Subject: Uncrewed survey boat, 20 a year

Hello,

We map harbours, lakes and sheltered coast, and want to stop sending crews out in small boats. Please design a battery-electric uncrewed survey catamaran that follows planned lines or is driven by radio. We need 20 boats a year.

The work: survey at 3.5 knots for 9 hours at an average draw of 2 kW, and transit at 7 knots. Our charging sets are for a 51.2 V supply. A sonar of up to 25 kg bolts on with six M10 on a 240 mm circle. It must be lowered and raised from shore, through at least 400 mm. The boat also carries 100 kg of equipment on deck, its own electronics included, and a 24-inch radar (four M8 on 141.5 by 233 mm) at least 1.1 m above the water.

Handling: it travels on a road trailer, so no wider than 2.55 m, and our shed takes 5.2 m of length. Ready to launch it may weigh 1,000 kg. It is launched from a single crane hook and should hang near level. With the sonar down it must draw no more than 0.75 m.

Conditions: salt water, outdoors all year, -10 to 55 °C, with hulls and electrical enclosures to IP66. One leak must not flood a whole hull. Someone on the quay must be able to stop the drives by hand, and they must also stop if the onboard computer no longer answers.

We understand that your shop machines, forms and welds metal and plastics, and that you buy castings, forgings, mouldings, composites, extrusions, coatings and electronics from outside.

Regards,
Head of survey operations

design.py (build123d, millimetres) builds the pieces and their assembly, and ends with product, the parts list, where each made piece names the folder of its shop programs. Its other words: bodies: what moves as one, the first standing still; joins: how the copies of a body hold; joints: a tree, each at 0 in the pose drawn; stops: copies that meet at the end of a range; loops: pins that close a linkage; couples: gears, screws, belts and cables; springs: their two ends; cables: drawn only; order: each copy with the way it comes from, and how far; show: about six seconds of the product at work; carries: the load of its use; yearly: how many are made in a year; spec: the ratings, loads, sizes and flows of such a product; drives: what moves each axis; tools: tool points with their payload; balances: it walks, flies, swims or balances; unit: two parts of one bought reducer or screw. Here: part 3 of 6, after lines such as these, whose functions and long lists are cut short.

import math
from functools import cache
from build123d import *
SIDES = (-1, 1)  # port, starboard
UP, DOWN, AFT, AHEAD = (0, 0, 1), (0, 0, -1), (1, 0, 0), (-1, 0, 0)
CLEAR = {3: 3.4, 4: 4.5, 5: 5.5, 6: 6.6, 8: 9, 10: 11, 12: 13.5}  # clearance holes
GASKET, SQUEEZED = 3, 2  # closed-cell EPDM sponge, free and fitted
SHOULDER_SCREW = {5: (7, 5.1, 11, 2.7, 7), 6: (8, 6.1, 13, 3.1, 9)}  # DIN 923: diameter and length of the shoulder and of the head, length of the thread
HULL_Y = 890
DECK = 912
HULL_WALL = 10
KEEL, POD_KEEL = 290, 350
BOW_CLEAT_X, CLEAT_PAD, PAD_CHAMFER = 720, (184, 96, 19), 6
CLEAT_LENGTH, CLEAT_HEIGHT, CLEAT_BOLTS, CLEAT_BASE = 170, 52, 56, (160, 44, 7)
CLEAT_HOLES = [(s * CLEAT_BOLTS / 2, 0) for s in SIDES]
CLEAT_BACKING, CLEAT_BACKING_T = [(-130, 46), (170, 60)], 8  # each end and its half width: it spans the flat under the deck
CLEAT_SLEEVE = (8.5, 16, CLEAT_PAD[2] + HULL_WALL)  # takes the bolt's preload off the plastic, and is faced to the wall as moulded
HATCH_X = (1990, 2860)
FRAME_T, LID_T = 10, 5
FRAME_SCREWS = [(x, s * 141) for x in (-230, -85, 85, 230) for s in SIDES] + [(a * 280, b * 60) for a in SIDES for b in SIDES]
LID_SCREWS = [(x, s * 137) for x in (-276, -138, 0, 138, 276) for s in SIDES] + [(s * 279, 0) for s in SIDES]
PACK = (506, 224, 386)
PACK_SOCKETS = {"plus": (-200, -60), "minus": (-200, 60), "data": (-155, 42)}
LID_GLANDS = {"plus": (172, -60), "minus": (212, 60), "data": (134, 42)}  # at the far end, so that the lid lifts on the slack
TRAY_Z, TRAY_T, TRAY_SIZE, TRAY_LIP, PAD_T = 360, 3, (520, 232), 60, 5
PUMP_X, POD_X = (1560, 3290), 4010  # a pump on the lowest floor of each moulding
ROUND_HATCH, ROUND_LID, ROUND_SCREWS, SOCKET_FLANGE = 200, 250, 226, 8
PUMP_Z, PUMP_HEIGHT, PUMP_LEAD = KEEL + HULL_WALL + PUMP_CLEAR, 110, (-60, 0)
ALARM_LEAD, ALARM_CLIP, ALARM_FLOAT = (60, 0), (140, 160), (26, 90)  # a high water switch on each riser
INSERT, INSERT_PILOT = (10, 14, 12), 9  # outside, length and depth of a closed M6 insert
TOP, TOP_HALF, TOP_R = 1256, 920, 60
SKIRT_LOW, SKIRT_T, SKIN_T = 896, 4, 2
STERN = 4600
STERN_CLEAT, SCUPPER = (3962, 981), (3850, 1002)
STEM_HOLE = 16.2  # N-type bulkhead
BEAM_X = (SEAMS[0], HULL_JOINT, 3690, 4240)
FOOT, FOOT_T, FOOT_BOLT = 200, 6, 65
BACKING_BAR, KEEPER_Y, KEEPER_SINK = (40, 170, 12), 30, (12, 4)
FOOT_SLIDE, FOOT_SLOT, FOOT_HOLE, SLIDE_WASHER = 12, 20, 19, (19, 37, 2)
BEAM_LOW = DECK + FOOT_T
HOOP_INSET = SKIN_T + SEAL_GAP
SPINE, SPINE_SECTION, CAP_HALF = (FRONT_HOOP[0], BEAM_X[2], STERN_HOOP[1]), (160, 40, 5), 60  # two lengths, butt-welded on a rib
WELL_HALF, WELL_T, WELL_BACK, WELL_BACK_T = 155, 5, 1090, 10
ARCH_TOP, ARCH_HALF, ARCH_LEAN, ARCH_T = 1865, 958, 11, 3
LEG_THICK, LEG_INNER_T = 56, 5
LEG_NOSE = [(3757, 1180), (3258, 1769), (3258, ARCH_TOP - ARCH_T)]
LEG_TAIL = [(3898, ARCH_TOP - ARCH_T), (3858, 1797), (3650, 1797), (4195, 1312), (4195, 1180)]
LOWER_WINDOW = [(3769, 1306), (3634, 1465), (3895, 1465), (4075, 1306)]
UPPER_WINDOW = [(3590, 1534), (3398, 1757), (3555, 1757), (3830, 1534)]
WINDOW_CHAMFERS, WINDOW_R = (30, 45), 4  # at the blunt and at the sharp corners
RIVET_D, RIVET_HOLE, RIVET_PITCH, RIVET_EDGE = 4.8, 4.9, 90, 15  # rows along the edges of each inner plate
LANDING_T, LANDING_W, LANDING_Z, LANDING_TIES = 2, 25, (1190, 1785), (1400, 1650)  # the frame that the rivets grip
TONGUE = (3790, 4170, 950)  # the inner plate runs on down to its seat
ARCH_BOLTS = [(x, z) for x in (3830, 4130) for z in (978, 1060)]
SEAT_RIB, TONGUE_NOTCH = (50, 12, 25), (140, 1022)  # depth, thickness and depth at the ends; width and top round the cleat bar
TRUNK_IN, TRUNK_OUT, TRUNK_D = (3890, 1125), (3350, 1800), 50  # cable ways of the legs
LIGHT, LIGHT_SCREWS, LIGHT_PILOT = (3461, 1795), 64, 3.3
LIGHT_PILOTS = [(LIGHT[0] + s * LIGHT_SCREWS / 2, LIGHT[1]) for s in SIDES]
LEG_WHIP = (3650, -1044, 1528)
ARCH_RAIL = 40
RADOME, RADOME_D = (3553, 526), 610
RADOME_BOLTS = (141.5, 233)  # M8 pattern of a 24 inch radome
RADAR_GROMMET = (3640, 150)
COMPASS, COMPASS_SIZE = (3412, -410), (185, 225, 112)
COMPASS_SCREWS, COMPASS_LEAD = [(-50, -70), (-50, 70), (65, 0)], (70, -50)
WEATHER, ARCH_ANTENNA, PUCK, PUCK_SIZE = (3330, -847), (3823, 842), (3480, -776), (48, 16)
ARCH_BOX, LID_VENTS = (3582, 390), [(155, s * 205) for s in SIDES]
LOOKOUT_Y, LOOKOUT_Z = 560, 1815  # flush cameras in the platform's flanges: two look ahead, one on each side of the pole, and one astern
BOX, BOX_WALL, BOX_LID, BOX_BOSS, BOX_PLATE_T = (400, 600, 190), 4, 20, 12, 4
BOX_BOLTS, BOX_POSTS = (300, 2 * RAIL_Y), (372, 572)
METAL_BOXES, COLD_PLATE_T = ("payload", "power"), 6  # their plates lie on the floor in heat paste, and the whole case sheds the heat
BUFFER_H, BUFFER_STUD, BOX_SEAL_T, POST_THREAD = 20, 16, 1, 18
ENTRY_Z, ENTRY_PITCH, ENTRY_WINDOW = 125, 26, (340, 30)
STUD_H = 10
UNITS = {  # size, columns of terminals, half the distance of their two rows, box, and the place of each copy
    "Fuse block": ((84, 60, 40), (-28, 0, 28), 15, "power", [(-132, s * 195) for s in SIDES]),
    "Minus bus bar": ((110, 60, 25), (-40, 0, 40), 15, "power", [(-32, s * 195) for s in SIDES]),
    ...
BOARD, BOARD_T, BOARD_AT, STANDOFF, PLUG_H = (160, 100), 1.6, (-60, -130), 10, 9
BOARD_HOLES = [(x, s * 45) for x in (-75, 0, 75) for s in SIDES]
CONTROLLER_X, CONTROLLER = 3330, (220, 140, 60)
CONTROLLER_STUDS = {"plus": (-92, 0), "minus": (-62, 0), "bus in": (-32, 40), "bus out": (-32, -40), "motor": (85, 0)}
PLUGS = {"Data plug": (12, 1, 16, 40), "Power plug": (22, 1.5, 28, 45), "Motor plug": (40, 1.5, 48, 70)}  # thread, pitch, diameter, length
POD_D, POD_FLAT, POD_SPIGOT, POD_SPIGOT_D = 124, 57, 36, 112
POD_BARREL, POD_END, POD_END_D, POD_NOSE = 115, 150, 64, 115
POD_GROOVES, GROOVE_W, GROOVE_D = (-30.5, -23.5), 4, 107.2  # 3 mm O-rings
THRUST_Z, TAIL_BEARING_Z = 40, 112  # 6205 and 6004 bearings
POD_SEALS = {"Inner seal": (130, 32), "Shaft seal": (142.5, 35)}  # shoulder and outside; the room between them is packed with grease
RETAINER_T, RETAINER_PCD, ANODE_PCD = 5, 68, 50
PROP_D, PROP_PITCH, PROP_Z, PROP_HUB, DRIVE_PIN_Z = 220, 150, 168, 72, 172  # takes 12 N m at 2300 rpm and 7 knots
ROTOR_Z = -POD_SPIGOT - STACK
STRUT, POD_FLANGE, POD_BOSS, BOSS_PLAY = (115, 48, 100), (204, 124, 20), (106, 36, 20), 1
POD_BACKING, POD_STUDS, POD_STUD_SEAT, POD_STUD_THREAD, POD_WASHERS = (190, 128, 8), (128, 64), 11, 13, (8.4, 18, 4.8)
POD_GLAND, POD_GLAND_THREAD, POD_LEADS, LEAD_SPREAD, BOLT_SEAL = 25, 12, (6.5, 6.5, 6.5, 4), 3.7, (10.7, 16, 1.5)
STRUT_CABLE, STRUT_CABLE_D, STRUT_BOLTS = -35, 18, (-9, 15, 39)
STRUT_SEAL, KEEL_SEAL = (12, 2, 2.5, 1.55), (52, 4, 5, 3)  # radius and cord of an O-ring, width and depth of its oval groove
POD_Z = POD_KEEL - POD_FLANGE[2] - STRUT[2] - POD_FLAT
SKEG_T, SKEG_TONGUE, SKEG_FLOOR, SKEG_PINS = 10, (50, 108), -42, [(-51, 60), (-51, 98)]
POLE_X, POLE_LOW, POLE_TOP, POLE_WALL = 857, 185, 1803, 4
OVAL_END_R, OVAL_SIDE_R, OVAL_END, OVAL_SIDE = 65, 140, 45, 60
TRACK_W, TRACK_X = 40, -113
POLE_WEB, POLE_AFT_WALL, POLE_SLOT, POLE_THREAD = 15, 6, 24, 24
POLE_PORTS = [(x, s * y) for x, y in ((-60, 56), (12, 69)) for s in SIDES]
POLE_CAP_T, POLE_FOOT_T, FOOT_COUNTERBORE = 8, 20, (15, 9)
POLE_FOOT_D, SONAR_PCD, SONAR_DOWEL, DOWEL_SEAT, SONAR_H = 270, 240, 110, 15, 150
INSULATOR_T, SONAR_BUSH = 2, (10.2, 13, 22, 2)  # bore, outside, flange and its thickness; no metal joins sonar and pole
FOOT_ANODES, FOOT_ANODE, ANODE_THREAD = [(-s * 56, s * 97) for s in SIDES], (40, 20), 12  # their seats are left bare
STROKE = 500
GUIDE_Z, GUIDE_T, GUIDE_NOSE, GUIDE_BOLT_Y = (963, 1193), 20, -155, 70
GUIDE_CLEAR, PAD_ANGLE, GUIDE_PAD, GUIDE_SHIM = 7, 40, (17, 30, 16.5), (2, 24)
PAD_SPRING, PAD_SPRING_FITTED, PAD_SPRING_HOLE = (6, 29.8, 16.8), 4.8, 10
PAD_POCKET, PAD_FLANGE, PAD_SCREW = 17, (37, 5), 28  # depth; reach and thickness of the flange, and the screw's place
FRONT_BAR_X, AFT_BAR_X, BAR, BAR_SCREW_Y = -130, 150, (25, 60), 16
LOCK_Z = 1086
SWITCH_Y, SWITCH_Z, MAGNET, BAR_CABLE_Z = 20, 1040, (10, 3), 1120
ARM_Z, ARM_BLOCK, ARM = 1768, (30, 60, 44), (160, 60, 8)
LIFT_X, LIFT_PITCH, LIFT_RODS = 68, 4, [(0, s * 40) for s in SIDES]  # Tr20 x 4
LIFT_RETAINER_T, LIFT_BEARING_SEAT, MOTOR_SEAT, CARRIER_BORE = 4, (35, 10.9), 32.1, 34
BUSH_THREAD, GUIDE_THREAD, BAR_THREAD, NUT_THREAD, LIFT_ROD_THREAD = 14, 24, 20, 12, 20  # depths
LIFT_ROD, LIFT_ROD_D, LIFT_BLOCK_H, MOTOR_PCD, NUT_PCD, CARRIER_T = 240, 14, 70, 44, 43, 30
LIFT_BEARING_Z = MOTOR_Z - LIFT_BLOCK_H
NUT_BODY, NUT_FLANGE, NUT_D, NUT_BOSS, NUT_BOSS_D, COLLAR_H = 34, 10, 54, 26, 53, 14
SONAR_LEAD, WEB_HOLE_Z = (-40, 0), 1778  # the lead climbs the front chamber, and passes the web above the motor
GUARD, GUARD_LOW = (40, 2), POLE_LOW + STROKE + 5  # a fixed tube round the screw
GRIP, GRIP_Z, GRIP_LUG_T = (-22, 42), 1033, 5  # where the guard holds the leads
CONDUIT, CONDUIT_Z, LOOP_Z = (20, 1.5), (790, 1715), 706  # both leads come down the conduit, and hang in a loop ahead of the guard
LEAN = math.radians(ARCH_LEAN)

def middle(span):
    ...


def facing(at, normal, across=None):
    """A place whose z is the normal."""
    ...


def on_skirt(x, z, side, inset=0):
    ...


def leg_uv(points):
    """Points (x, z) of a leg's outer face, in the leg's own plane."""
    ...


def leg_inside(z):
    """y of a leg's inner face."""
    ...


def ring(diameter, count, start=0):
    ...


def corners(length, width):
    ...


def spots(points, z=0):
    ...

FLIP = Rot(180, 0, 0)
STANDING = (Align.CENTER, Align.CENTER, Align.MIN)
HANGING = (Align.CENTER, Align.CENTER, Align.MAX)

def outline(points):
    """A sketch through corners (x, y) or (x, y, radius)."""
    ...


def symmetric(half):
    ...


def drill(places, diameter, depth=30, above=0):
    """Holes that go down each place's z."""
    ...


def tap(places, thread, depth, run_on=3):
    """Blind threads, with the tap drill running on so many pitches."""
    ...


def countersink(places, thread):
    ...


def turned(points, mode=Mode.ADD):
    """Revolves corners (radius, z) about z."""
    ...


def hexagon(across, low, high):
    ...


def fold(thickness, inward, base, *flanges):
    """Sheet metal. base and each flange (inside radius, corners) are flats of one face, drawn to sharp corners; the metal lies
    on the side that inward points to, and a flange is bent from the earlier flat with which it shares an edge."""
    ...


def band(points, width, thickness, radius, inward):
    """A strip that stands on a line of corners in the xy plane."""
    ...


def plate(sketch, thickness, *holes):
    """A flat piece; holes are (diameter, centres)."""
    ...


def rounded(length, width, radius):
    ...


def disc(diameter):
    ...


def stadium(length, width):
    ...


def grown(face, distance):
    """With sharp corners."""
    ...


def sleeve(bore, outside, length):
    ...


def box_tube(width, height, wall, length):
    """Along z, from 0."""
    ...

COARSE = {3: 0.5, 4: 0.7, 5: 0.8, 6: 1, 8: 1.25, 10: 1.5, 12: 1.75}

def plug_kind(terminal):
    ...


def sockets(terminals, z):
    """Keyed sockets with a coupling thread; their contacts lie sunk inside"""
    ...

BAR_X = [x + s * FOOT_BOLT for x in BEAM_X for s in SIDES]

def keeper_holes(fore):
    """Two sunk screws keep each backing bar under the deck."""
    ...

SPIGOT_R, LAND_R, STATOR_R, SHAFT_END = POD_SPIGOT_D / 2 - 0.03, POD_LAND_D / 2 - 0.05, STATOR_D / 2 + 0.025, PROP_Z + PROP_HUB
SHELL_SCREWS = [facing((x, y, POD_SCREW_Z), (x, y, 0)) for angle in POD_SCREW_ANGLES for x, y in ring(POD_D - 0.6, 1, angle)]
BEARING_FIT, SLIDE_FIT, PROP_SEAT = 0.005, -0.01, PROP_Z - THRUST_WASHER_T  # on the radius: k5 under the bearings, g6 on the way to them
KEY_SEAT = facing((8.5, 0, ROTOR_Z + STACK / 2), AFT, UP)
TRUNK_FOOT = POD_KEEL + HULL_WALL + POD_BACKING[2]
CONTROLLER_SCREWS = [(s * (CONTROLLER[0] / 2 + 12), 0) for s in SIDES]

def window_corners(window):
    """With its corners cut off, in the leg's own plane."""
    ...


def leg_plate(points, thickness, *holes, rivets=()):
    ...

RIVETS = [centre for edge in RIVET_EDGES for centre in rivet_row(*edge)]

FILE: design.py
def make_leg_landing():
    """Welded inside the rims; the inner plate is drilled in line with it, and riveted on."""
    level = lambda low, high: outline(leg_uv([(0, low), (STERN, low), (STERN, high), (0, high)]))
    edge, windows = leg_uv(LEG_NOSE + LEG_TAIL), [outline(window_corners(window)) for window in (LOWER_WINDOW, UPPER_WINDOW)]
    inside = lambda rim, width: grown(rim, -width) - [grown(window, width) for window in windows]
    knees = leg_uv([LEG_NOSE[1], LEG_TAIL[3]])
    with BuildPart() as landing:
        extrude(inside(outline([(*p, 4 + ARCH_T) if p in knees else p for p in edge]), ARCH_T + 0.1) & level(*LANDING_Z), LANDING_T)
        extrude(inside(outline(edge), LANDING_W) - [level(z - 10, z + 10) for z in LANDING_TIES], LANDING_T, mode=Mode.SUBTRACT)
        drill(spots(RIVETS, LANDING_T), RIVET_HOLE)
    return landing.part


def make_leg_outer_plate():
    return leg_plate(LEG_NOSE + LEG_TAIL, ARCH_T, (10, [LIGHT]), (LIGHT_PILOT, LIGHT_PILOTS))


def make_leg_inner_plate():
    first, last, low = TONGUE
    foot, (width, top) = LEG_NOSE[0][1], TONGUE_NOTCH
    notch = [(STERN_CLEAT[0] + s * width / 2, z, 8) for s, z in ((1, low), (1, top), (-1, top), (-1, low))]
    return leg_plate(LEG_NOSE + LEG_TAIL + [(last, foot), (last, low, 10), *notch, (first, low, 10), (first, foot)], LEG_INNER_T,
                     (14, ARCH_BOLTS), (16, [LIGHT]), (TRUNK_D, [TRUNK_IN, TRUNK_OUT]), rivets=RIVETS)


RIM_WIDTH = LEG_THICK - ARCH_T - LEG_INNER_T


def make_leg_nose_rim():
    with BuildPart() as rim:
        band(leg_uv(LEG_NOSE), RIM_WIDTH, ARCH_T, 4, AFT)
    return rim.part


def make_leg_tail_rim():
    with BuildPart() as rim:
        band(leg_uv(LEG_TAIL), RIM_WIDTH, ARCH_T, 4, AHEAD)
    return rim.part


def window_liner(window, head):
    """Half a lining, open enough for the brake: sill and front, or head and back."""
    points = window_corners(window)
    with BuildPart() as liner:
        band(points[2:7] if head else points[6:] + points[:3], RIM_WIDTH, ARCH_T, WINDOW_R, (-1, 1, 0) if head else (1, -1, 0))
    return liner.part


def make_lower_window_liner():
    return window_liner(LOWER_WINDOW, False)


def make_lower_window_head():
    return window_liner(LOWER_WINDOW, True)


def make_upper_window_liner():
    return window_liner(UPPER_WINDOW, False)


def make_upper_window_head():
    return window_liner(UPPER_WINDOW, True)


PLATFORM_X = (LEG_NOSE[2][0], LEG_TAIL[0][0] + 2)
TAIL_RAKE = (PLATFORM_X[1] - LEG_TAIL[1][0]) / (ARCH_TOP - LEG_TAIL[1][1])
LOOKOUTS = [*[facing((PLATFORM_X[0], s * LOOKOUT_Y, LOOKOUT_Z), AHEAD) for s in SIDES],
            facing((PLATFORM_X[1] - (ARCH_TOP - LOOKOUT_Z) * TAIL_RAKE, 0, LOOKOUT_Z), (1, 0, -TAIL_RAKE))]
STEM_SPOTS = [WEATHER, *[(ARCH_ANTENNA[0], s * ARCH_ANTENNA[1]) for s in SIDES], PUCK]


def make_arch_platform():
    front, back = PLATFORM_X
    flange = lambda top_x, low_x, low: [(x, s * (leg_inside(z) - 0.5), z) for x, s, z in ((top_x, -1, ARCH_TOP), (top_x, 1, ARCH_TOP), (low_x, 1, low), (low_x, -1, low))]
    at = lambda origin, points: [Pos(origin[0] + u, origin[1] + v, ARCH_TOP) for u, v in points]
    with BuildPart() as platform:
        fold(ARCH_T, DOWN, [(front, -ARCH_HALF - 1, ARCH_TOP), (back, -ARCH_HALF - 1, ARCH_TOP), (back, ARCH_HALF + 1, ARCH_TOP), (front, ARCH_HALF + 1, ARCH_TOP)],
             (4, flange(front, front, LEG_NOSE[1][1])), (4, flange(back, *LEG_TAIL[1])))
        drill(at(RADOME, corners(*RADOME_BOLTS)), 10, 5)
        drill(at(COMPASS, COMPASS_SCREWS), CLEAR[5], 5)
        drill(at(COMPASS, [COMPASS_LEAD]), 20, 5)
        drill(spots([RADAR_GROMMET], ARCH_TOP), 30, 5)
        drill(spots(STEM_SPOTS, ARCH_TOP), STEM_HOLE, 5)
        drill(LOOKOUTS, 22.3, 5)
    return platform.part


ARCH_RAIL_Z = ARCH_TOP - ARCH_T - ARCH_RAIL / 2
RIVET_NUT_HOLES = [Pos(0, s * ARCH_BOX[1] + v * BOX_BOLTS[1] / 2, -ARCH_RAIL / 2) * FLIP for s in SIDES for v in SIDES]


def make_arch_rail():
    """Along y, mitred to the legs."""
    half = leg_inside(ARCH_RAIL_Z)
    with BuildPart() as rail:
        add(Plane.XZ.offset(-half - 10) * box_tube(ARCH_RAIL, ARCH_RAIL, ARCH_T, 2 * half + 20))
        with Locations(*[facing((0, s * half, 0), (0, s * math.cos(LEAN), math.sin(LEAN))) for s in SIDES]):
            Box(100, 100, 30, align=STANDING, mode=Mode.SUBTRACT)
        drill(RIVET_NUT_HOLES, 11, 5)
    return rail.part


def make_whip_bracket():
    x, y, z = LEG_WHIP
    face = lambda z: -ARCH_HALF - (ARCH_TOP - z) * math.tan(LEAN)
    with BuildPart() as bracket:
        fold(ARCH_T, DOWN, [(x - 22, face(z), z), (x + 22, face(z), z), (x + 22, y - 20, z), (x - 22, y - 20, z)],
             (4, [(x + u, face(v), v) for u, v in ((-22, z), (22, z), (22, z - 45), (-22, z - 45))]))
        drill([Pos(x, y, z)], 10.2, 5)
    return bracket.part


def make_radome_base():
    r = RADOME_D / 2
    with BuildPart() as base:
        turned([(0, 0), (190, 0), (205, 26, 20), (r - 4, 44, 18), (r, 74), (r - 4, 74), (r - 9, 48), (200, 30), (60, 30), (60, 70), (0, 70)])
        drill([place * FLIP for place in spots(corners(*RADOME_BOLTS))], 8, 25)
        drill([Pos(Z=70)], 30.1, 30)
        with Locations((RADAR_GROMMET[0] - RADOME[0], -180, 16)):  # cable outlet
            Cylinder(9, 40, rotation=(90, 0, 0))
    return base.part


def make_radome_cover():
    r = RADOME_D / 2
    dome = lambda t: [(r - 1 - t, 74), (r - 9 - t, 214 - t, 70 - t), (0, 226 - t)]
    with BuildPart() as cover:
        turned(dome(0) + dome(3)[::-1])
    return cover.part


def make_radar_scanner():
    with BuildPart() as scanner:
        turned([(0, 40), (15, 40), (15, 70), (45, 70), (45, 95), (0, 95)])
        with Locations((0, 0, 95)):
            Box(36, 540, 75, align=STANDING)
    return scanner.part


def make_compass_base():
    with BuildPart() as base:
        extrude(rounded(*COMPASS_SIZE[:2], 22), 28)
        drill([place * FLIP for place in spots(COMPASS_SCREWS)], 5, 12)
    return base.part


def make_compass_cover():
    with BuildPart() as cover:
        extrude(rounded(*COMPASS_SIZE[:2], 22), COMPASS_SIZE[2] - 28, taper=3)
        fillet(cover.edges().group_by(Axis.Z)[-1], 14)
    return cover.part


def stem(thread=16):
    """The threaded foot of a fitting that stands on a sheet, as the start of its profile."""
    return [(0, -18), (thread / 2, -18), (thread / 2, 0)]


def make_weather_mount():
    """Ends in the 1 inch - 14 marine thread."""
    with BuildPart() as mount:
        turned([*stem(), (34, 0), (34, 6), (16, 10), (16, 78), (12.7, 78), (12.7, 98), (0, 98)])
    return mount.part


def make_weather_station():
    with BuildPart() as station:
        turned([(12.7, 0), (21, 0), (23, 40), (36, 48), (36, 82), (32, 84), (32, 88), (0, 88), (0, 22), (12.7, 22)])
        with Locations((0, 0, 88)), PolarLocations(28, 4, 45):  # posts round the wind channel
            Cylinder(4, 12, align=STANDING)
        turned([(0, 100), (36, 100), (36, 140, 14), (0, 142)])
    return station.part


def make_arch_antenna():
    with BuildPart() as antenna:
        turned([*stem(), (15, 0), (15, 58), (17, 60), (17, 82), (14, 84), (14, 115), (11.5, 117), (11.5, 298), (0, 298)])
    return antenna.part


def make_puck_antenna():
    diameter, height = PUCK_SIZE
    with BuildPart() as antenna:
        turned([*stem(), (diameter / 2, 0), (diameter / 2 - 1, height, 6), (0, height)])
    return antenna.part


def make_antenna_cap():
    with BuildPart() as cap:
        turned([(0, 0), (13, 0), (13, 32, 6), (0, 32)])
    return cap.part


def make_stub_antenna():
    with BuildPart() as antenna:
        turned([*stem(), (12, 0), (12, 8), (11, 10), (10.5, 115, 9), (0, 115)])
    return antenna.part


def make_whip(thread, base, base_d, height):
    with BuildPart() as whip:
        turned([*stem(thread), (base_d / 2, 0), (base_d / 2, 0.7 * base), (5, base), (3, base + 10), (2, height - 12), (4, height - 10), (4, height), (0, height)])
    return whip.part


def make_side_light():
    with BuildPart() as light:
        extrude(rounded(84, 50, 24), 4)
        turned([(0, 0), (24, 0), (23, 32, 16), (0, 32)])
        drill([Pos(s * LIGHT_SCREWS / 2, 0, 4) for s in SIDES], 4.5)
    return light.part


def make_camera():
    with BuildPart() as camera:
        turned([*stem(), (14, 0), (14, 20), (0, 20)])
        with Locations((0, 0, 35)):
            Cylinder(18, 60, rotation=(0, 90, 0))
        drill([facing((-30, 0, 35), AHEAD)], 26, 3)
    return camera.part


def make_lookout_camera():
    with BuildPart() as camera:
        turned([(0, -32), (10, -32), (10, -14), (11, -14), (11, 0), (14, 0), (13, 2), (8, 2), (6, 5, 6), (0, 5)])
    return camera.part


# ---------------------------------------------------------------- sonar pole, about its own axis

def oval(out=0):
    """The pole's outline, grown by out."""
    end, side, apart = OVAL_END_R + out, OVAL_SIDE_R + out, OVAL_SIDE_R - OVAL_END_R
    x, y = OVAL_END * (1 + end / apart), OVAL_SIDE * end / apart
    with BuildSketch() as section:
        with BuildLine():
            for s in SIDES:
                ThreePointArc((s * x, -s * y), (s * (OVAL_END + end), 0), (s * x, s * y))
                ThreePointArc((s * x, s * y), (0, s * (side - OVAL_SIDE)), (-s * x, s * y))
        make_face()
    return section.face()


def pole_outline(out=0):
    """With the flat track on its front."""
    return (oval(out) + Pos(TRACK_X + 10, 0) * rounded(20 + 2 * out, TRACK_W + 2 * out, 5 + out)).face()


CONDUIT_SEAT = CONDUIT[0] / 2 + 0.1
CONDUIT_X = POLE_WEB + POLE_AFT_WALL + CONDUIT_SEAT
CONDUIT_Y = OVAL_SIDE - math.sqrt((OVAL_SIDE_R - POLE_AFT_WALL - CONDUIT_SEAT) ** 2 - CONDUIT_X ** 2)


def pole_section():
    """A closed front chamber, and a stouter aft chamber for the lift, which a slot opens; a lip in its port corner holds the conduit."""
    front = oval(-POLE_WALL) & Pos(POLE_WEB - 100, 0) * rounded(200, 200, 1)
    aft = oval(-POLE_AFT_WALL) & Pos(POLE_WEB + POLE_AFT_WALL + 100, 0) * rounded(200, 200, 1)
    lip = Pos(CONDUIT_X + 11, CONDUIT_Y - 2) * rounded(6, 16, 2) - Pos(CONDUIT_X, CONDUIT_Y) * disc(2 * CONDUIT_SEAT)
    with BuildSketch() as section:
        add(pole_outline())
        add([front, aft], mode=Mode.SUBTRACT)
        with Locations(*POLE_PORTS):
            Circle(8)
            Circle(3.4, mode=Mode.SUBTRACT)
        with Locations((OVAL_END + OVAL_END_R, 0)):
            Rectangle(20, POLE_SLOT, mode=Mode.SUBTRACT)
        walls = [oval(-wall).outer_wire() for wall in (POLE_WALL, POLE_AFT_WALL)]
        fillet([v for v in section.vertices() if v.distance_to(walls[v.X > POLE_WEB + 1]) < 0.01 and -70 < v.X < CONDUIT_X], 2)
        add(lip)
        fillet(section.vertices().sort_by_distance((CONDUIT_X + 14, CONDUIT_Y - 6, 0))[0], 2)
    return section.face()


WEB_HOLE = facing((POLE_WEB + POLE_AFT_WALL, 0, WEB_HOLE_Z), AFT)  # drilled through the slot
ARM_SCREWS = [facing((TRACK_X, 0, ARM_Z - z), AHEAD) for z in (11, 33)]

POLE_ENDS = spots(POLE_PORTS, POLE_TOP) + [place * FLIP for place in spots(POLE_PORTS, POLE_LOW)]
TRACK_HOLES = [facing((TRACK_X, 0, z), AHEAD) for z in (LOCK_Z, LOCK_Z - STROKE, POLE_LOW + 10)]  # two for the lock pin, and a drain
SWITCH_FACE = math.sqrt(OVAL_END_R ** 2 - SWITCH_Y ** 2)  # each limit switch finds its own magnet: to starboard when the pole is down, to port when it is up
SWITCH_MARKS = [facing((OVAL_END + SWITCH_FACE, y, z), (SWITCH_FACE, y, 0)) for y, z in ((SWITCH_Y, SWITCH_Z), (-SWITCH_Y, SWITCH_Z - STROKE))]


def make_pole():
    with BuildPart() as pole:
        extrude(Pos(Z=POLE_LOW) * pole_section(), POLE_TOP - POLE_LOW)
        drill(POLE_ENDS, 8, POLE_THREAD)
        drill(TRACK_HOLES, 8.5, 10)
        drill(ARM_SCREWS, 6, 10)
        drill(SWITCH_MARKS, MAGNET[0] + 0.1, POLE_AFT_WALL + 2, above=1)
        drill([WEB_HOLE], 16, POLE_AFT_WALL)
    return pole.part


def make_conduit():
    return sleeve(CONDUIT[0] - 2 * CONDUIT[1], CONDUIT[0], CONDUIT_Z[1] - CONDUIT_Z[0])


LIFT_ROD_SPOTS = [(LIFT_X + u, v) for u, v in LIFT_RODS]


def make_pole_cap():
    with BuildPart() as cap:
        extrude(pole_outline(), POLE_CAP_T)
        screws = spots(POLE_PORTS + LIFT_ROD_SPOTS, POLE_CAP_T)
        drill(screws, CLEAR[8])
        countersink(screws, 8)
    return cap.part


def make_pole_foot():
    """Sonar flange: six M10, and two dowels that the sonar shuts in."""
    with BuildPart() as foot:
        Cylinder(POLE_FOOT_D / 2, POLE_FOOT_T, align=STANDING)
        drill(spots(ring(SONAR_PCD, 6, 30), POLE_FOOT_T), SONAR_BUSH[1])
        tap(spots(FOOT_ANODES, POLE_FOOT_T), 6, ANODE_THREAD)
        drill(spots(POLE_PORTS, POLE_FOOT_T), CLEAR[8])
        drill([place * FLIP for place in spots(POLE_PORTS)], *FOOT_COUNTERBORE)
        drill(spots([SONAR_LEAD], POLE_FOOT_T), 24)
        drill([place * FLIP for place in spots(SONAR_DOWELS)], 8, DOWEL_SEAT)
        drill([place * FLIP for place in spots(SONAR_DOWELS)], 7.8, DOWEL_SEAT + 1)
    return foot.part


SONAR_DOWELS = [(s * 35, s * SONAR_DOWEL) for s in SIDES]


def make_sonar_insulator():
    return plate(disc(POLE_FOOT_D), INSULATOR_T, (CLEAR[10], ring(SONAR_PCD, 6, 30)), (8.5, SONAR_DOWELS), (24, [SONAR_LEAD]))


def make_sonar_bush():
    """Its flange stands on z = 0."""
    bore, outside, flange, thickness = SONAR_BUSH
    with BuildPart() as bush:
        Cylinder(flange / 2, thickness, align=STANDING)
        Cylinder(outside / 2 - 0.1, POLE_FOOT_T - 0.5, align=HANGING)
        Hole(bore / 2)
    return bush.part


def make_foot_anode():
    diameter, height = FOOT_ANODE
    with BuildPart() as anode:
        turned([(0, 0), (diameter / 2, 0), (diameter / 2 - 2, height, 4), (0, height)])
        drill([Pos(Z=height)], CLEAR[6])
        drill([Pos(Z=height)], 11, height / 2)
    return anode.part


def make_sonar_head():
    """Hangs under z = 0: flange, fairing, curved receiver and projector."""
    with BuildPart() as sonar:
        Cylinder(POLE_FOOT_D / 2, 22, align=HANGING)
        extrude(Pos(Z=-22) * rounded(330, 170, 80), -60)
        with Locations((-70, 0, 110 - SONAR_H)):
            Cylinder(110, 80, rotation=(0, 90, 0))
        with Locations((60, 0, 50 - SONAR_H)):
            Cylinder(35, 190, rotation=(0, 90, 0))
        Box(400, 400, 100, align=STANDING, mode=Mode.SUBTRACT)
        drill(spots(ring(SONAR_PCD, 6, 30)), 10, 18)
        drill(spots(SONAR_DOWELS[:1]), 8.05, 12)
        x, y = SONAR_DOWELS[1]
        extrude(Pos(x, y) * Rot(Z=math.degrees(math.atan2(y, x))) * rounded(11, 8.05, 4), -12, mode=Mode.SUBTRACT)  # the second dowel's slot
        with Locations(SONAR_LEAD):  # wet-mate socket
            Cylinder(9, 30, align=STANDING)
    return sonar.part


BAR_SCREWS = [(x, s * BAR_SCREW_Y) for x in (FRONT_BAR_X, AFT_BAR_X) for s in SIDES]


GUIDE_BACK = WELL_BACK - POLE_X
GUIDE_BOLTS = [facing((GUIDE_BACK, s * GUIDE_BOLT_Y, GUIDE_T / 2), AFT) for s in SIDES]


def guide_outline():
    return symmetric([(GUIDE_BACK, 110, 5), (-70, 110, 90), (GUIDE_NOSE, 42, 20)])


PAD_SEATS = [Pos(a * OVAL_END, 0, GUIDE_T) * Rot(Z=90 - 90 * a + b * PAD_ANGLE) for a in SIDES for b in SIDES]  # x points out from the middle of a round end
PAD_BACK = OVAL_END_R + GUIDE_PAD[0]
BUSH_SCREWS = [seat * Pos(X=OVAL_END_R + PAD_SCREW) for seat in PAD_SEATS]


def pad_pocket():
    return Pos(PAD_BACK + GUIDE_SHIM[0] - 10, 0) * rounded(20, GUIDE_PAD[1] + 0.1, 3.05)


def make_guide_plate():
    with BuildPart() as guide:
        extrude(guide_outline(), GUIDE_T)
        extrude(oval(GUIDE_CLEAR), GUIDE_T, mode=Mode.SUBTRACT)
        extrude([seat * pad_pocket() for seat in PAD_SEATS], -PAD_POCKET, mode=Mode.SUBTRACT)
        tap(BUSH_SCREWS, 5, BUSH_THREAD)
        drill(spots(BAR_SCREWS, GUIDE_T), CLEAR[8])
        tap(GUIDE_BOLTS, 10, GUIDE_THREAD)
    return guide.part


def pad_outline(reach):
    """From the pole's skin outward."""
    return (Pos(OVAL_END_R + reach - 25, 0) * rounded(50, GUIDE_PAD[1], 3) - disc(2 * OVAL_END_R)).face()


def pad_slot(width):
    return Pos(OVAL_END_R + PAD_SCREW, 0) * stadium(width + 2 * GUIDE_SHIM[0], width)


PAD_KINDS = {"solid": (GUIDE_PAD[0], CLEAR[5]), "sprung": (GUIDE_PAD[0] - PAD_SPRING_FITTED, SHOULDER_SCREW[5][0] + 0.4)}  # its depth, and the width of its slot


def guide_pad(depth, slot):
    """Its flange lies on the plate, and shuts in what lies behind it."""
    with BuildPart() as pad:
        extrude(pad_outline(PAD_FLANGE[0]) - pad_slot(slot), PAD_FLANGE[1])
        extrude(pad_outline(depth), -GUIDE_PAD[2])
    return pad.part


def make_guide_pad():
    return guide_pad(*PAD_KINDS["solid"])


def make_sprung_pad():
    """It slides under a shoulder screw."""
    return guide_pad(*PAD_KINDS["sprung"])


def make_pad_spring():
    """Drawn free, its thickness along z. It fills its pocket, and swells into its two holes."""
    thickness, width, height = PAD_SPRING
    return plate(rounded(height, width, 1), thickness, (PAD_SPRING_HOLE, [(0, s * (width + PAD_SPRING_HOLE) / 6) for s in SIDES]))


def make_guide_shim():
    with BuildPart() as shim:
        with Locations((PAD_BACK, 0, -PAD_POCKET)):
            Box(*GUIDE_SHIM, PAD_POCKET - 0.1, align=(Align.MIN, Align.CENTER, Align.MIN))
    return shim.part


BAR_FOOT = GUIDE_Z[0] + GUIDE_T
GUIDE_GAP = GUIDE_Z[1] - BAR_FOOT


def bar_ends(length):
    screws = [(0, s * BAR_SCREW_Y) for s in SIDES]
    return spots(screws, length) + [place * FLIP for place in spots(screws)]


def guide_bar(length, holes):
    """holes: (diameter, y, height above the floor), along x."""
    with BuildPart() as bar:
        Box(*BAR, length, align=STANDING)
        tap(bar_ends(length), 8, BAR_THREAD)
        for diameter, y, z in holes:
            drill([facing((BAR[0] / 2, y, z - BAR_FOOT), AFT)], diameter)
    return bar.part


def make_front_bar():
    return guide_bar(GUIDE_GAP, [(16, 0, LOCK_Z)])


def make_aft_bar():
    return guide_bar(GUIDE_GAP - CARRIER_T, [(12, s * SWITCH_Y, SWITCH_Z) for s in SIDES] + [(POLE_SLOT, 0, BAR_CABLE_Z)])


def carrier_outline():
    """About the screw's axis; its neck passes the pole's slot."""
    tail, neck = AFT_BAR_X - LIFT_X, POLE_SLOT / 2 - 2
    return symmetric([(tail + 13, 30, 4), (tail - 22, 30, 4), (tail - 34, neck, 8), (27, neck, 7), (20, 27, 12), (-27, 27, 22)])


def make_nut_carrier():
    """The nut stands on its boss; the lower stop collar passes its bore."""
    top = CARRIER_T + NUT_BOSS
    with BuildPart() as carrier:
        extrude(carrier_outline(), CARRIER_T)
        Cylinder(NUT_BOSS_D / 2, top, align=STANDING)
        drill([Pos(Z=top)], CARRIER_BORE, top)
        tap(spots(ring(NUT_PCD, 4, 45), top), 5, NUT_THREAD)
        drill([Pos(AFT_BAR_X - LIFT_X, s * BAR_SCREW_Y, CARRIER_T) for s in SIDES], CLEAR[8])
    return carrier.part


NUT_Z = GUIDE_Z[1] + NUT_BOSS
LOWER_COLLAR_Z = NUT_Z - STROKE - COLLAR_H
GUARD_LENGTH = GUIDE_Z[1] - CARRIER_T - GUARD_LOW
COLLAR_ACCESS = facing((GUARD[0] / 2, 0, LOWER_COLLAR_Z + COLLAR_H / 2 - GUARD_LOW), AFT)  # reaches the lower collar's clamp screw through the pole's slot


def make_screw_guard():
    """Hangs under the carrier, and keeps leads, weed and spray off the screw."""
    with BuildPart() as guard:
        add(sleeve(GUARD[0] - 2 * GUARD[1], GUARD[0], GUARD_LENGTH))
        drill([COLLAR_ACCESS], 10, GUARD[1] + 2)
    return guard.part


def make_grip_lug():
    with BuildPart() as lug:
        with BuildSketch():
            with BuildLine():
                CenterArc((0, 0), GUARD[0] / 2 + 6, 0, 360)
                CenterArc(GRIP, POLE_SLOT / 2 + 5, 0, 360)
            make_hull()
        extrude(amount=GRIP_LUG_T)
        drill([Pos(Z=GRIP_LUG_T)], GUARD[0] + 0.4)
        drill(spots([GRIP], GRIP_LUG_T), POLE_SLOT)
    return lug.part


def lift_block_outline():
    return symmetric([(29, 20, 14), (7, 49, 8), (-7, 49, 8), (-29, 20, 14)])


CLAMP_ACCESS = facing((29, 0, 48), AFT)  # reaches the coupling's clamp screw


def make_lift_block():
    """Holds the screw's 6202 bearing below and the motor above; its ears hang on the rods."""
    with BuildPart() as block:
        extrude(lift_block_outline(), LIFT_BLOCK_H)
        drill([Pos(Z=LIFT_BLOCK_H)], MOTOR_SEAT, LIFT_BLOCK_H)
        drill([FLIP], *LIFT_BEARING_SEAT)
        drill(spots(ring(MOTOR_PCD, 4, 45), LIFT_BLOCK_H), CLEAR[5], LIFT_BLOCK_H)
        drill(spots(LIFT_RODS, LIFT_BLOCK_H), CLEAR[8], LIFT_BLOCK_H)
        drill([CLAMP_ACCESS], 12, 16)
    return block.part


def make_lift_retainer():
    return plate(disc(56), LIFT_RETAINER_T, (30, [(0, 0)]), (CLEAR[5], ring(MOTOR_PCD, 4, 45)))


def make_lift_rod():
    with BuildPart() as rod:
        Cylinder(LIFT_ROD_D / 2, LIFT_ROD, align=STANDING)
        tap([Pos(Z=LIFT_ROD), FLIP], 8, LIFT_ROD_THREAD)
    return rod.part


def make_lift_motor():
    """Stands on its face, shaft downward."""
    with BuildPart() as motor:
        turned([(6.05, -4), (16, -4), (16, 0), (28, 0), (28, 55), (26, 55), (26, 165, 4), (0, 165), (0, 20), (6.05, 20)])
        drill([place * FLIP for place in spots(ring(MOTOR_PCD, 4, 45))], 5, 10)
    return motor.part


def make_lift_motor_shaft():
    with BuildPart() as shaft:
        turned([(0, -30), (6, -30), (6, 20), (0, 20)])
        with Locations((5, 0, -30)):
            Box(2, 12, 22, align=(Align.MIN, Align.CENTER, Align.MIN), mode=Mode.SUBTRACT)
    return shaft.part


def make_lift_screw():
    """Its shoulder is z = 0."""
    low = LOWER_COLLAR_Z - 5 - LIFT_BEARING_Z
    with BuildPart() as screw:
        turned([(0, low), (8.5, low), (10, low + 1.5), (10, 0), (7.5, 0), (7.5, 11), (7.15, 11), (7.15, 12.1), (7.5, 12.1), (7.5, 14), (7, 15), (6, 15), (6, 38), (5.5, 39), (0, 39)])
    return screw.part


def make_lift_nut():
    with BuildPart() as nut:
        turned([(10.05, 0), (NUT_D / 2, 0), (NUT_D / 2, NUT_FLANGE), (15, NUT_FLANGE), (15, NUT_FLANGE + NUT_BODY), (10.05, NUT_FLANGE + NUT_BODY)])
        drill(spots(ring(NUT_PCD, 4, 45), NUT_FLANGE), CLEAR[5], NUT_FLANGE)
    return nut.part


def make_clamp_ring(bore, outside, length):
    """A slit collar or coupling."""
    with BuildPart() as clamp:
        add(sleeve(bore, outside, length))
        Box(outside, 1.5, length, align=(Align.MAX, Align.CENTER, Align.MIN), mode=Mode.SUBTRACT)
    return clamp.part


def make_circlip():
    return make_clamp_ring(14.3, 19.5, 1)


def make_lock_pin_body():
    with BuildPart() as body:
        Cylinder(8, 26, align=HANGING)
        hexagon(19, 0, 5)
        Hole(4.03)
    return body.part


def make_lock_pin():
    """Drawn pulled back, in its rest position."""
    with BuildPart() as pin:
        turned([(0, -26), (3.4, -26), (4, -25.4), (4, 13), (8, 13), (8, 20), (14, 27), (14, 33, 3), (0, 34)])
    return pin.part


def make_limit_switch():
    with BuildPart() as switch:
        turned([(0, -48), (6, -48), (6, 10), (4, 10), (4, 18), (0, 18)])
        hexagon(17, 0, 4)
    return switch.part


def make_cord_grip():
    """Holds the pole's two leads."""
    with BuildPart() as grip:
        turned([(0, -BAR[0]), (POLE_SLOT / 2 + 0.2, -BAR[0]), (POLE_SLOT / 2 + 0.2, 0), (15, 0), (15, 3), (0, 3)])
        for x, d in ((-5, 8), (5, 6)):
            drill([Pos(x, 0, 3)], d + 0.2)
    return grip.part


ARM_FIXINGS = [(0, s * 16) for s in SIDES]
BLOCK_HOLES = [facing((-ARM_BLOCK[0] / 2, 0, place.position.Z - ARM_Z), AHEAD) for place in ARM_SCREWS]


def make_arm_block():
    """Its top's middle is the origin."""
    with BuildPart() as block:
        Box(*ARM_BLOCK, align=HANGING)
        drill(BLOCK_HOLES, CLEAR[6])
        tap(spots(ARM_FIXINGS), 6, 14)
    return block.part


ARM_SPARES = [(-70, 0), (-115, 0)]  # screws for an optional positioning antenna


def make_antenna_arm():
    length, width, thickness = ARM
    front = ARM_BLOCK[0] / 2 - length
    sketch = outline([(ARM_BLOCK[0] / 2, -width / 2, 2), (ARM_BLOCK[0] / 2, width / 2, 2), (front, 16, 12), (front, -16, 12)])
    return plate(sketch, thickness, (CLEAR[6], ARM_FIXINGS), (6, ARM_SPARES))


# ---------------------------------------------------------------- electrics

def plate_seat(box):
    """Height of the underside of a box's plate, and its thickness."""
    return (BOX_WALL, COLD_PLATE_T) if box in METAL_BOXES else (BOX_BOSS, BOX_PLATE_T)


def unit_z(box):
    return sum(plate_seat(box))


def make_box(boss=BOX_BOSS):
    length, width, height = BOX
    with BuildPart() as box:
        extrude(rounded(length, width, 14), height)
        extrude(Pos(Z=BOX_WALL) * rounded(length - 2 * BOX_WALL, width - 2 * BOX_WALL, 10), height, mode=Mode.SUBTRACT)
        with Locations(*corners(*BOX_POSTS)):
            Cylinder(12, height, align=STANDING)
        with Locations(*corners(*BOX_BOLTS)):
            Cylinder(12, boss, align=STANDING)
        drill(spots(corners(*BOX_POSTS), height), 6, POST_THREAD)
        drill(spots(corners(*BOX_BOLTS), boss), 8.4)
        extrude(Plane.XZ * Pos(0, ENTRY_Z) * rounded(*ENTRY_WINDOW, 6), width, both=True, mode=Mode.SUBTRACT)
    return box.part


ISOLATOR = UNITS["Isolator switch"][4]


def make_box_lid(fittings=()):
    length, width, _ = BOX
    with BuildPart() as lid:
        extrude(rounded(length + 8, width + 8, 16), BOX_LID)
        chamfer(lid.edges().group_by(Axis.Z)[-1], 2)
        extrude(rounded(length - 2 * BOX_WALL, width - 2 * BOX_WALL, 10), BOX_LID - BOX_WALL, mode=Mode.SUBTRACT)
        with Locations(*corners(*BOX_POSTS)):
            Cylinder(12, BOX_LID - 2, align=STANDING)
        drill(spots(corners(*BOX_POSTS), BOX_LID), CLEAR[6])
        if fittings:
            drill(spots(fittings, BOX_LID), 22.3)  # 22 mm control units
    return lid.part


def make_lid_vent():
    with BuildPart() as vent:
        turned([(6, -14), (11, -14), (11, 0), (18, 0), (17, 11, 3), (0, 11), (0, 0), (6, 0)])
    return vent.part


def make_isolator_handle():
    """Sits in the lid, and takes the isolator's shaft as the lid goes on."""
    with BuildPart() as handle:
        turned([(4.2, -14), (11, -14), (11, 0), (32, 0), (32, 6), (24, 14), (0, 14), (0, 0), (4.2, 0)])
        extrude(Pos(Z=14) * rounded(60, 14, 6), 20)
    return handle.part


def entry_x(k, count):
    return (k - (count - 1) / 2) * ENTRY_PITCH


def make_entry_plate(count):
    """A rubber membrane plate that clips into a box's window; the wall's outer face is z = 0."""
    length, width = ENTRY_WINDOW
    with BuildPart() as entry:
        extrude(rounded(length + 14, width + 14, 10), 5)
        extrude(rounded(length, width, 6), -BOX_WALL)
        extrude(Pos(Z=-BOX_WALL) * rounded(length + 3, width + 3, 7), -2)
        if count:
            drill([Pos(entry_x(k, count), 0, 5) for k in range(count)], 10.2)
    return entry.part


def unit_screws(name):
    return [(0, s * (UNITS[name][0][1] / 2 + 8)) for s in SIDES]


def plate_screws(box):
    return [(x + u, y + v) for name, (*_, where, places) in UNITS.items() if where == box for x, y in places for u, v in unit_screws(name)]


def box_plate(box, *holes):
    return plate(rounded(350, 540, 10), plate_seat(box)[1], (CLEAR[8], corners(*BOX_BOLTS)), (4, plate_screws(box)), *holes)


def make_arch_box_plate():
    return box_plate("arch port")


def make_power_plate():
    return box_plate("power")


BOARD_SCREWS = [(BOARD_AT[0] + u, BOARD_AT[1] + v) for u, v in BOARD_HOLES]


def make_control_plate():
    return box_plate("control", (3, BOARD_SCREWS))


def make_payload_plate():
    return box_plate("payload")


def make_unit(name):
    """A bought module: a case on a flange, with its terminals on top."""
    (length, width, height), columns, row, *_ = UNITS[name]
    with BuildPart() as unit:
        extrude(rounded(length, width + 28, 4), 3)
        extrude(rounded(length, width, 5), height)
        if length > 200:  # cooling fins
            with Locations((0, 0, height)), GridLocations(12, 0, int(length / 12) - 1, 1):
                Box(3, 2 * row - 30, 10, align=STANDING)
        if name == "Isolator switch":
            with Locations((0, 0, height)):
                Cylinder(22, 12, align=STANDING)
                Cylinder(4, BOX[2] + BOX_LID - BOX_WALL - unit_z("power") - height, align=STANDING)
        with Locations(*[(x, s * row, height) for x in columns for s in SIDES]):
            Cylinder(7, STUD_H, align=STANDING)
        drill(spots(unit_screws(name), 3), CLEAR[4])
    return unit.part


def make_motor_controller():
    length, width, height = CONTROLLER
    with BuildPart() as controller:
        extrude(rounded(length + 48, width, 8), 6)
        extrude(rounded(length, width, 10), height)
        with Locations((20, 0, height)), GridLocations(10, 0, 8, 1):
            Box(3, width - 20, 12, align=STANDING)
        sockets(CONTROLLER_STUDS, height)
        drill(spots(CONTROLLER_SCREWS, 6), CLEAR[6])
    return controller.part


def make_buffer():
    with BuildPart() as buffer:
        turned([(0, -BUFFER_STUD), (4, -BUFFER_STUD), (4, 0), (15, 0), (15, 2), (13.5, BUFFER_H / 2), (15, BUFFER_H - 2), (15, BUFFER_H), (4, BUFFER_H), (4, BUFFER_H - 10), (0, BUFFER_H - 10)])
    return buffer.part


def make_standoff():
    with BuildPart() as standoff:
        hexagon(5.5, 0, STANDOFF)
        Cylinder(1.5, 6, align=HANGING)
        drill([Pos(Z=STANDOFF)], 3, 7)
    return standoff.part


def make_safety_board():
    return plate(rounded(*BOARD, 3), BOARD_T, (3.2, BOARD_HOLES))


# ---------------------------------------------------------------- the pieces, and where each copy stands (port side first)

PIECES, PLACES = {}, {}
SHEET, PLATE, EXTRUDED = "aluminium 5052-H32", "aluminium 6061-T6", "aluminium 6063-T6"
STAINLESS, EPDM, ACETAL = "stainless steel 316", "rubber EPDM", "acetal (POM)"
ORANGE, WHITE, PALE, BLACK, BARE, BRIGHT = "#e2500f paint", "#eceeee paint", "#cdd3d6 paint", "#161718 paint", "aluminium", "stainless steel"
RUBBER, DARK, LIGHT_GREY, SHELL_WHITE, RED = "black rubber", "black plastic", "#d3d5d0 plastic", "white plastic", "#c81e1e plastic"
HERE = [Location()]


def made(name, material, finish, places):
    PIECES[name], PLACES[name] = {"folder": name.lower().replace(" ", "_"), "material": material, "finish": finish}, places


def bought(name, sold_as, material, finish, grams, places, *threads):
    PIECES[name], PLACES[name] = {"bought": sold_as, "material": material, "finish": finish, "grams": grams}, places
    if threads:
        PIECES[name]["threads"] = list(threads)


def standard(name, size, places, material=STAINLESS, finish=BRIGHT):
    PIECES[name], PLACES[name] = {"bought": size, "material": material, "finish": finish}, places


def thread(male, d, start, end, at=(0, 0), pitch=None):
    return {"male": male, "d": d, "pitch": pitch or COARSE[d], "from": [*at, start], "to": [*at, end]}


def couplings(terminals, z):
    return [thread(True, PLUGS[plug_kind(name)][0], z, z + STUD_H, centre, PLUGS[plug_kind(name)][1]) for name, centre in terminals.items()]


def each(parents, *places):
    return [parent * place for parent in parents for place in places]


def raised(places, z):
    return each(places, Pos(Z=z))


def behind(places, depth):
    """Facing the other way, this far down each place's z."""
    return each(places, Pos(Z=-depth) * FLIP)


def gasket_on(places):
    return raised(places, (SQUEEZED - GASKET) / 2)


def across(x, thickness, side=1):
    """For a flat piece drawn in y and z, from x aft."""
    return facing((x + thickness * (side < 0), 0, 0), (side, 0, 0), (0, side, 0))


def along(y, thickness, side):
    """For a flat piece drawn in x and z, from y outboard."""
    return facing((0, side * y + thickness * (side > 0), 0), (0, -1, 0), AFT)


def both_sides(span):
    """A starboard piece, and its twin turned round to port."""
    return [Pos(2 * middle(span), 0) * Rot(Z=180), Location()]


# Hulls
HULLS = [Pos(0, s * HULL_Y) for s in SIDES]
UNDER_DECK = DECK - HULL_WALL
FOOT_BOLTS = each(HULLS, *[Pos(x + u, v, BEAM_LOW) for x in BEAM_X for u, v in corners(2 * FOOT_BOLT, 2 * FOOT_BOLT)])
BOW_CLEATS = each(HULLS, Pos(BOW_CLEAT_X, 0, DECK + CLEAT_PAD[2]))
STERN_CLEATS = [on_skirt(*STERN_CLEAT, s) for s in SIDES]
CLEAT_HEADS = spots(CLEAT_HOLES, CLEAT_HEIGHT)
made("Fore hull", "HDPE", "#131415 plastic", HULLS)
made("Aft hull", "HDPE", "#131415 plastic", HULLS)
bought("Bow foam", "two-part polyurethane resin for closed-cell foam, 35 g a litre, 3 kg pack", "polyurethane foam resin", "#e8dca0 foam", 2800, HULLS)
bought("Stern foam", "two-part polyurethane resin for closed-cell foam, 35 g a litre, 1 kg pack", "polyurethane foam resin", "#e8dca0 foam", 1000, HULLS)
made("Backing bar", STAINLESS, BRIGHT, each(HULLS, *[Pos(x, 0, UNDER_DECK - BACKING_BAR[2]) for x in BAR_X]))
standard("Keeper screw", "ISO7380 M6x16", raised(each(HULLS, *keeper_holes(True), *keeper_holes(False)), -KEEPER_SINK[1]))
bought("Foot sleeve", "spacer sleeve 13 x 18 x 18, stainless", STAINLESS, BRIGHT, 17, raised(FOOT_BOLTS, -FOOT_T - HULL_WALL))
bought("Slide washer", "acetal washer 19 x 37 x 2", ACETAL, SHELL_WHITE, 2, FOOT_BOLTS)
bought("Foot washer", "large washer 13 x 37 x 3, stainless", STAINLESS, BRIGHT, 22, raised(FOOT_BOLTS, SLIDE_WASHER[2]))
standard("Foot bolt", "ISO4017 M12x35", raised(PLACES["Foot washer"], 3))
bought("Bow cleat", "mooring cleat 170 mm, two bolts, polished", STAINLESS, BRIGHT, 650, BOW_CLEATS)
bought("Stern cleat", "mooring cleat 170 mm, two bolts, polished", STAINLESS, BRIGHT, 650, STERN_CLEATS)
made("Cleat pad", "HDPE", DARK, raised(BOW_CLEATS, -CLEAT_PAD[2]))
made("Cleat backing", STAINLESS, BRIGHT, raised(BOW_CLEATS, -CLEAT_SLEEVE[2] - CLEAT_BACKING_T))
bought("Cleat sleeve", "spacer sleeve 8.5 x 16 x 29, stainless", STAINLESS, BRIGHT, 33, each(BOW_CLEATS, *spots(CLEAT_HOLES, -CLEAT_SLEEVE[2])))
made("Cleat bar", PLATE, BARE, [cleat * Pos(Z=-SKIRT_T) * Rot(Z=90 + 90 * s) for s, cleat in zip(SIDES, STERN_CLEATS)])
standard("Bow cleat bolt", "ISO10642 M8x90", each(BOW_CLEATS, *CLEAT_HEADS))
standard("Stern cleat bolt", "ISO10642 M8x80", each(STERN_CLEATS, *CLEAT_HEADS))

# Battery wells
WELLS = each(HULLS, *[Pos(x, 0, DECK) for x in HATCH_X])
FRAME_TOPS = raised(WELLS, SQUEEZED + FRAME_T)
LID_TOPS = raised(FRAME_TOPS, SQUEEZED + LID_T)
TRAYS = raised(WELLS, TRAY_Z - DECK)
made("Hatch gasket", "foam", RUBBER, gasket_on(WELLS))
made("Lid gasket", "foam", RUBBER, gasket_on(FRAME_TOPS))
PIECES["Lid gasket"]["folder"] = "hatch_gasket"
made("Hatch frame", PLATE, BARE, raised(WELLS, SQUEEZED))
made("Battery hanger", SHEET, BARE, each(TRAYS, *[along(TRAY_SIZE[1] / 2, TRAY_T, s) for s in SIDES]))
made("Battery end", SHEET, BARE, each(TRAYS, across(-TRAY_SIZE[0] / 2, TRAY_T), across(TRAY_SIZE[0] / 2 - TRAY_T, TRAY_T)))
made("Battery tray", SHEET, BARE, TRAYS)
made("Battery pad", EPDM, RUBBER, raised(TRAYS, TRAY_T))
bought("Battery pack", "LiFePO4 battery 51.2 V 100 Ah 5120 Wh, IP67, with BMS protection, thermistors, 150 A fuse, CAN and touch-proof sockets", "ABS", "#2d4f7c plastic", 45000,
       raised(TRAYS, TRAY_T + PAD_T), *couplings(PACK_SOCKETS, PACK[2]))
bought("Battery strap", "lashing strap 40 mm with cam buckle", "fabric", "#d9761c fabric", 160, TRAYS)
bought("Frame insert", "self-tapping threaded insert M6, 10 x 14, with a flange 14 x 2, closed end, stainless", STAINLESS, BRIGHT, 8, each(WELLS, *spots(FRAME_SCREWS)),
       thread(True, INSERT[0], 0, -INSERT[1], pitch=-1.5), thread(False, 6, SQUEEZED, SQUEEZED - INSERT[2]))
bought("Frame screw", "shoulder screw DIN 923 M6 x 6 with hexagon socket, A4", STAINLESS, BRIGHT, 7, raised(PLACES["Frame insert"], SQUEEZED), thread(True, 6, 0, -SHOULDER_SCREW[6][4]))
made("Hatch lid", SHEET, BARE, raised(FRAME_TOPS, SQUEEZED))
standard("Lid screw", "ISO4762 M6x16", each(LID_TOPS, *spots(LID_SCREWS)))
bought("Battery gland", "cable gland M20x1.5, IP68, for 6 to 12 mm", "PA6", DARK, 12, each(LID_TOPS, *spots(LID_GLANDS.values())), thread(True, 20, 0, -8, pitch=1.5))

# Round hatches and bilge pumps
ROUND_HATCHES = each(HULLS, *[Pos(x, 0, DECK) for x in (*PUMP_X, POD_X)])
ROUND_TOP = SQUEEZED + LID_T
PUMPS = each(HULLS, *[Pos(x, 0, PUMP_Z) for x in PUMP_X])
bought("Lid insert", "self-tapping threaded insert M6, 10 x 14, closed end, stainless", STAINLESS, BRIGHT, 5, each(ROUND_HATCHES, *spots(ring(ROUND_SCREWS, 6))),
       thread(True, INSERT[0], 0, -INSERT[1], pitch=-1.5), thread(False, 6, 0, -INSERT[2]))
made("Round gasket", "foam", RUBBER, gasket_on(ROUND_HATCHES))
made("Pump lid", SHEET, BARE, raised(PUMPS, DECK + SQUEEZED - PUMP_Z))
made("Pod lid", SHEET, BARE, each(HULLS, Pos(POD_X, 0, DECK + SQUEEZED)))
standard("Round lid screw", "ISO4762 M6x16", raised(PLACES["Lid insert"], ROUND_TOP))
made("Pump riser", EXTRUDED, BARE, [pump * Pos(Z=PUMP_HEIGHT) * Rot(Z=-math.copysign(90, pump.position.Y)) for pump in PUMPS])
bought("Bilge pump", "submersible bilge pump 24 V 2 A with level switch, 25 mm outlet with hose clip", "ABS", RED, 520, PUMPS)
bought("Pump gland", "cable gland M16x1.5, IP68, for 4 to 8 mm", "PA6", DARK, 8, each(PLACES["Pump lid"], *spots([PUMP_LEAD, ALARM_LEAD], LID_T)), thread(True, 16, 0, -8, pitch=1.5))
bought("High water switch", "guarded bilge float switch, reed contact 24 V 0.5 A that opens when it floats, IP68, with a clip for 25 mm tube", "PP", SHELL_WHITE, 60, PUMPS)
bought("Motor socket", "hybrid bulkhead socket M40, 3 power and 8 signal contacts, keyed, IP67", "brass C360", "nickel", 180, raised(PLACES["Pod lid"], LID_T),
       thread(True, 25, 0, -10, pitch=1.5), *couplings({"motor": (0, 0)}, SOCKET_FLANGE))

# Pods
PODS = each(HULLS, facing((POD_X - POD_BARREL / 2, 0, POD_Z), AFT, UP))
STRUT_FEET = each(HULLS, Pos(POD_X, 0, POD_Z + POD_FLAT))
KEELS = each(HULLS, Pos(POD_X, 0, POD_KEEL))
made("Pod shell", PLATE, BLACK, PODS)
made("Pod tail", PLATE, BLACK, PODS)
made("Skeg", PLATE, BLACK, each(PODS, along(-SKEG_T / 2, SKEG_T, 1)))
bought("Skeg pin", "grooved pin ISO 8740 6 x 45, stainless", STAINLESS, BRIGHT, 10, each(PODS, *[facing((x, -22.5, z), (0, 1, 0)) for x, z in SKEG_PINS]))
standard("Pod O-ring", "ORING 107x3", each(PODS, *[Pos(Z=z) for z in POD_GROOVES]), "rubber NBR", RUBBER)
standard("Shell screw", "ISO10642 M5x12", each(PODS, *SHELL_SCREWS))
bought("Pod stator", "frameless brushless motor 110 x 70, 48 V 3 kW 2300 rpm, with Hall encoder, thermistor and flying leads", "electrical steel M270-35A", "copper", 3300, raised(PODS, ROTOR_Z))
bought("Pod rotor", PIECES["Pod stator"]["bought"], "electrical steel M270-35A", "steel", 1700, raised(PODS, ROTOR_Z))
made("Propeller shaft", STAINLESS, BRIGHT, PODS)
bought("Rotor key", "parallel key DIN6885 A 8 x 7 x 40, steel C45", "steel C45", "steel", 17, each(PODS, KEY_SEAT))
made("Rotor spacer", STAINLESS, BRIGHT, raised(PODS, -POD_SPIGOT))
bought("Rotor washer", "shaft end washer 8.4 x 32 x 3", STAINLESS, BRIGHT, 18, raised(PODS, ROTOR_Z - 3))
standard("Rotor screw, thread lock", "ISO4762 M8x20", behind(PODS, 3 - ROTOR_Z))
for ring_name in ("inner ring", "outer ring"):
    standard(f"Thrust bearing 2RS {ring_name}", "BEARING 6205", raised(PODS, THRUST_Z), "bearing steel 100Cr6", "steel")
    standard(f"Tail bearing 2RS {ring_name}", "BEARING 6004", raised(PODS, TAIL_BEARING_Z), "bearing steel 100Cr6", "steel")
made("Bearing retainer", STAINLESS, BRIGHT, raised(PODS, THRUST_Z - RETAINER_T))
standard("Retainer screw", "ISO4762 M5x12", behind(each(PODS, *spots(ring(RETAINER_PCD, 4, 45), THRUST_Z)), RETAINER_T))
for seal_name, (seal_z, seal_d) in POD_SEALS.items():
    bought(seal_name, f"rotary shaft seal 20 x {seal_d} x 7, type AS, nbr, with stainless spring", "rubber NBR", RUBBER, 10, raised(PODS, seal_z))
bought("Anode", "zinc ring anode 64 x 28 x 14", "zinc", "zinc", 240, raised(PODS, POD_END))
standard("Anode screw", "ISO4762 M5x16", each(PODS, *spots(ring(ANODE_PCD, 2, 90), POD_END + 8)))
bought("Thrust washer", "propeller thrust washer 16.2 x 27 x 3", STAINLESS, BRIGHT, 9, raised(PODS, PROP_SEAT))
standard("Drive pin", "ISO2338 5x36", each(PODS, facing((-18, 0, DRIVE_PIN_Z), AFT)))
bought("Port propeller", f"three-blade propeller {PROP_D} x {PROP_PITCH}, left hand, pin drive", "PA6-GF30", DARK, 330, raised(PODS[:1], PROP_Z))
bought("Starboard propeller", f"three-blade propeller {PROP_D} x {PROP_PITCH}, right hand, pin drive", "PA6-GF30", DARK, 330, raised(PODS[1:], PROP_Z))
standard("Propeller washer", "ISO7089 M12", raised(PODS, SHAFT_END))
standard("Propeller nut", "ISO7040 M12", raised(PODS, SHAFT_END + 2.5))
made("Pod strut", EXTRUDED, BLACK, STRUT_FEET)
bought("Strut O-ring", "O-ring 69 x 2, NBR, laid oval", "rubber NBR", RUBBER, 1, each(STRUT_FEET, Pos(Z=STRUT_SEAL[3] / 2), Pos(Z=STRUT[2] - STRUT_SEAL[3] / 2)))
made("Pod flange", PLATE, BLACK, raised(KEELS, -POD_FLANGE[2]))
bought("Keel O-ring", "O-ring 150 x 4, NBR, laid oval", "rubber NBR", RUBBER, 7, raised(KEELS, -KEEL_SEAL[3] / 2))
made("Pod backing", SHEET, BARE, raised(KEELS, HULL_WALL))
made("Pod trunk", EXTRUDED, BARE, each(HULLS, Pos(POD_X, 0, TRUNK_FOOT)))
made("Trunk collar", "HDPE", DARK, each(HULLS, Pos(POD_X, 0, DECK)))

bought("Pod gland", "cable gland M25x1.5 with O-ring and an insert for three leads of 6.5 mm and one of 4 mm, IP68, stainless", STAINLESS, BRIGHT, 75,
       each(KEELS, Pos(STRUT_CABLE, 0, POD_BOSS[2])), thread(True, POD_GLAND, 0, -8, pitch=1.5))
bought("Pod bolt seal", "bonded seal M10, 10.7 x 16 x 1.5, stainless with nitrile lip", STAINLESS, BRIGHT, 1.2, each(KEELS, *[Pos(u, 0, POD_BOSS[2]) for u in STRUT_BOLTS]))
standard("Pod bolt, thread lock", "ISO4762 M10x160", raised(PLACES["Pod bolt seal"], BOLT_SEAL[2]))
standard("Pod stud, thread lock", "ROD M8x50", each(KEELS, *spots(corners(*POD_STUDS), 50 - POD_STUD_SEAT)))
bought("Pod washer", "pair of conical washers DIN 6796 M8, 8.4 x 18 x 2, stainless, set face to face: 5.2 high when free, 4.8 at 5 kN", STAINLESS, BRIGHT, 6,
       each(HULLS, *[Pos(POD_X + u, v, TRUNK_FOOT) for u, v in corners(*POD_STUDS)]))
standard("Pod nut", "ISO7040 M8", raised(PLACES["Pod washer"], POD_WASHERS[2]))

# Cross frame: one weldment, coated only where it shows
SPINE_Z = TOP - HOOP_INSET - SPINE_SECTION[1] / 2
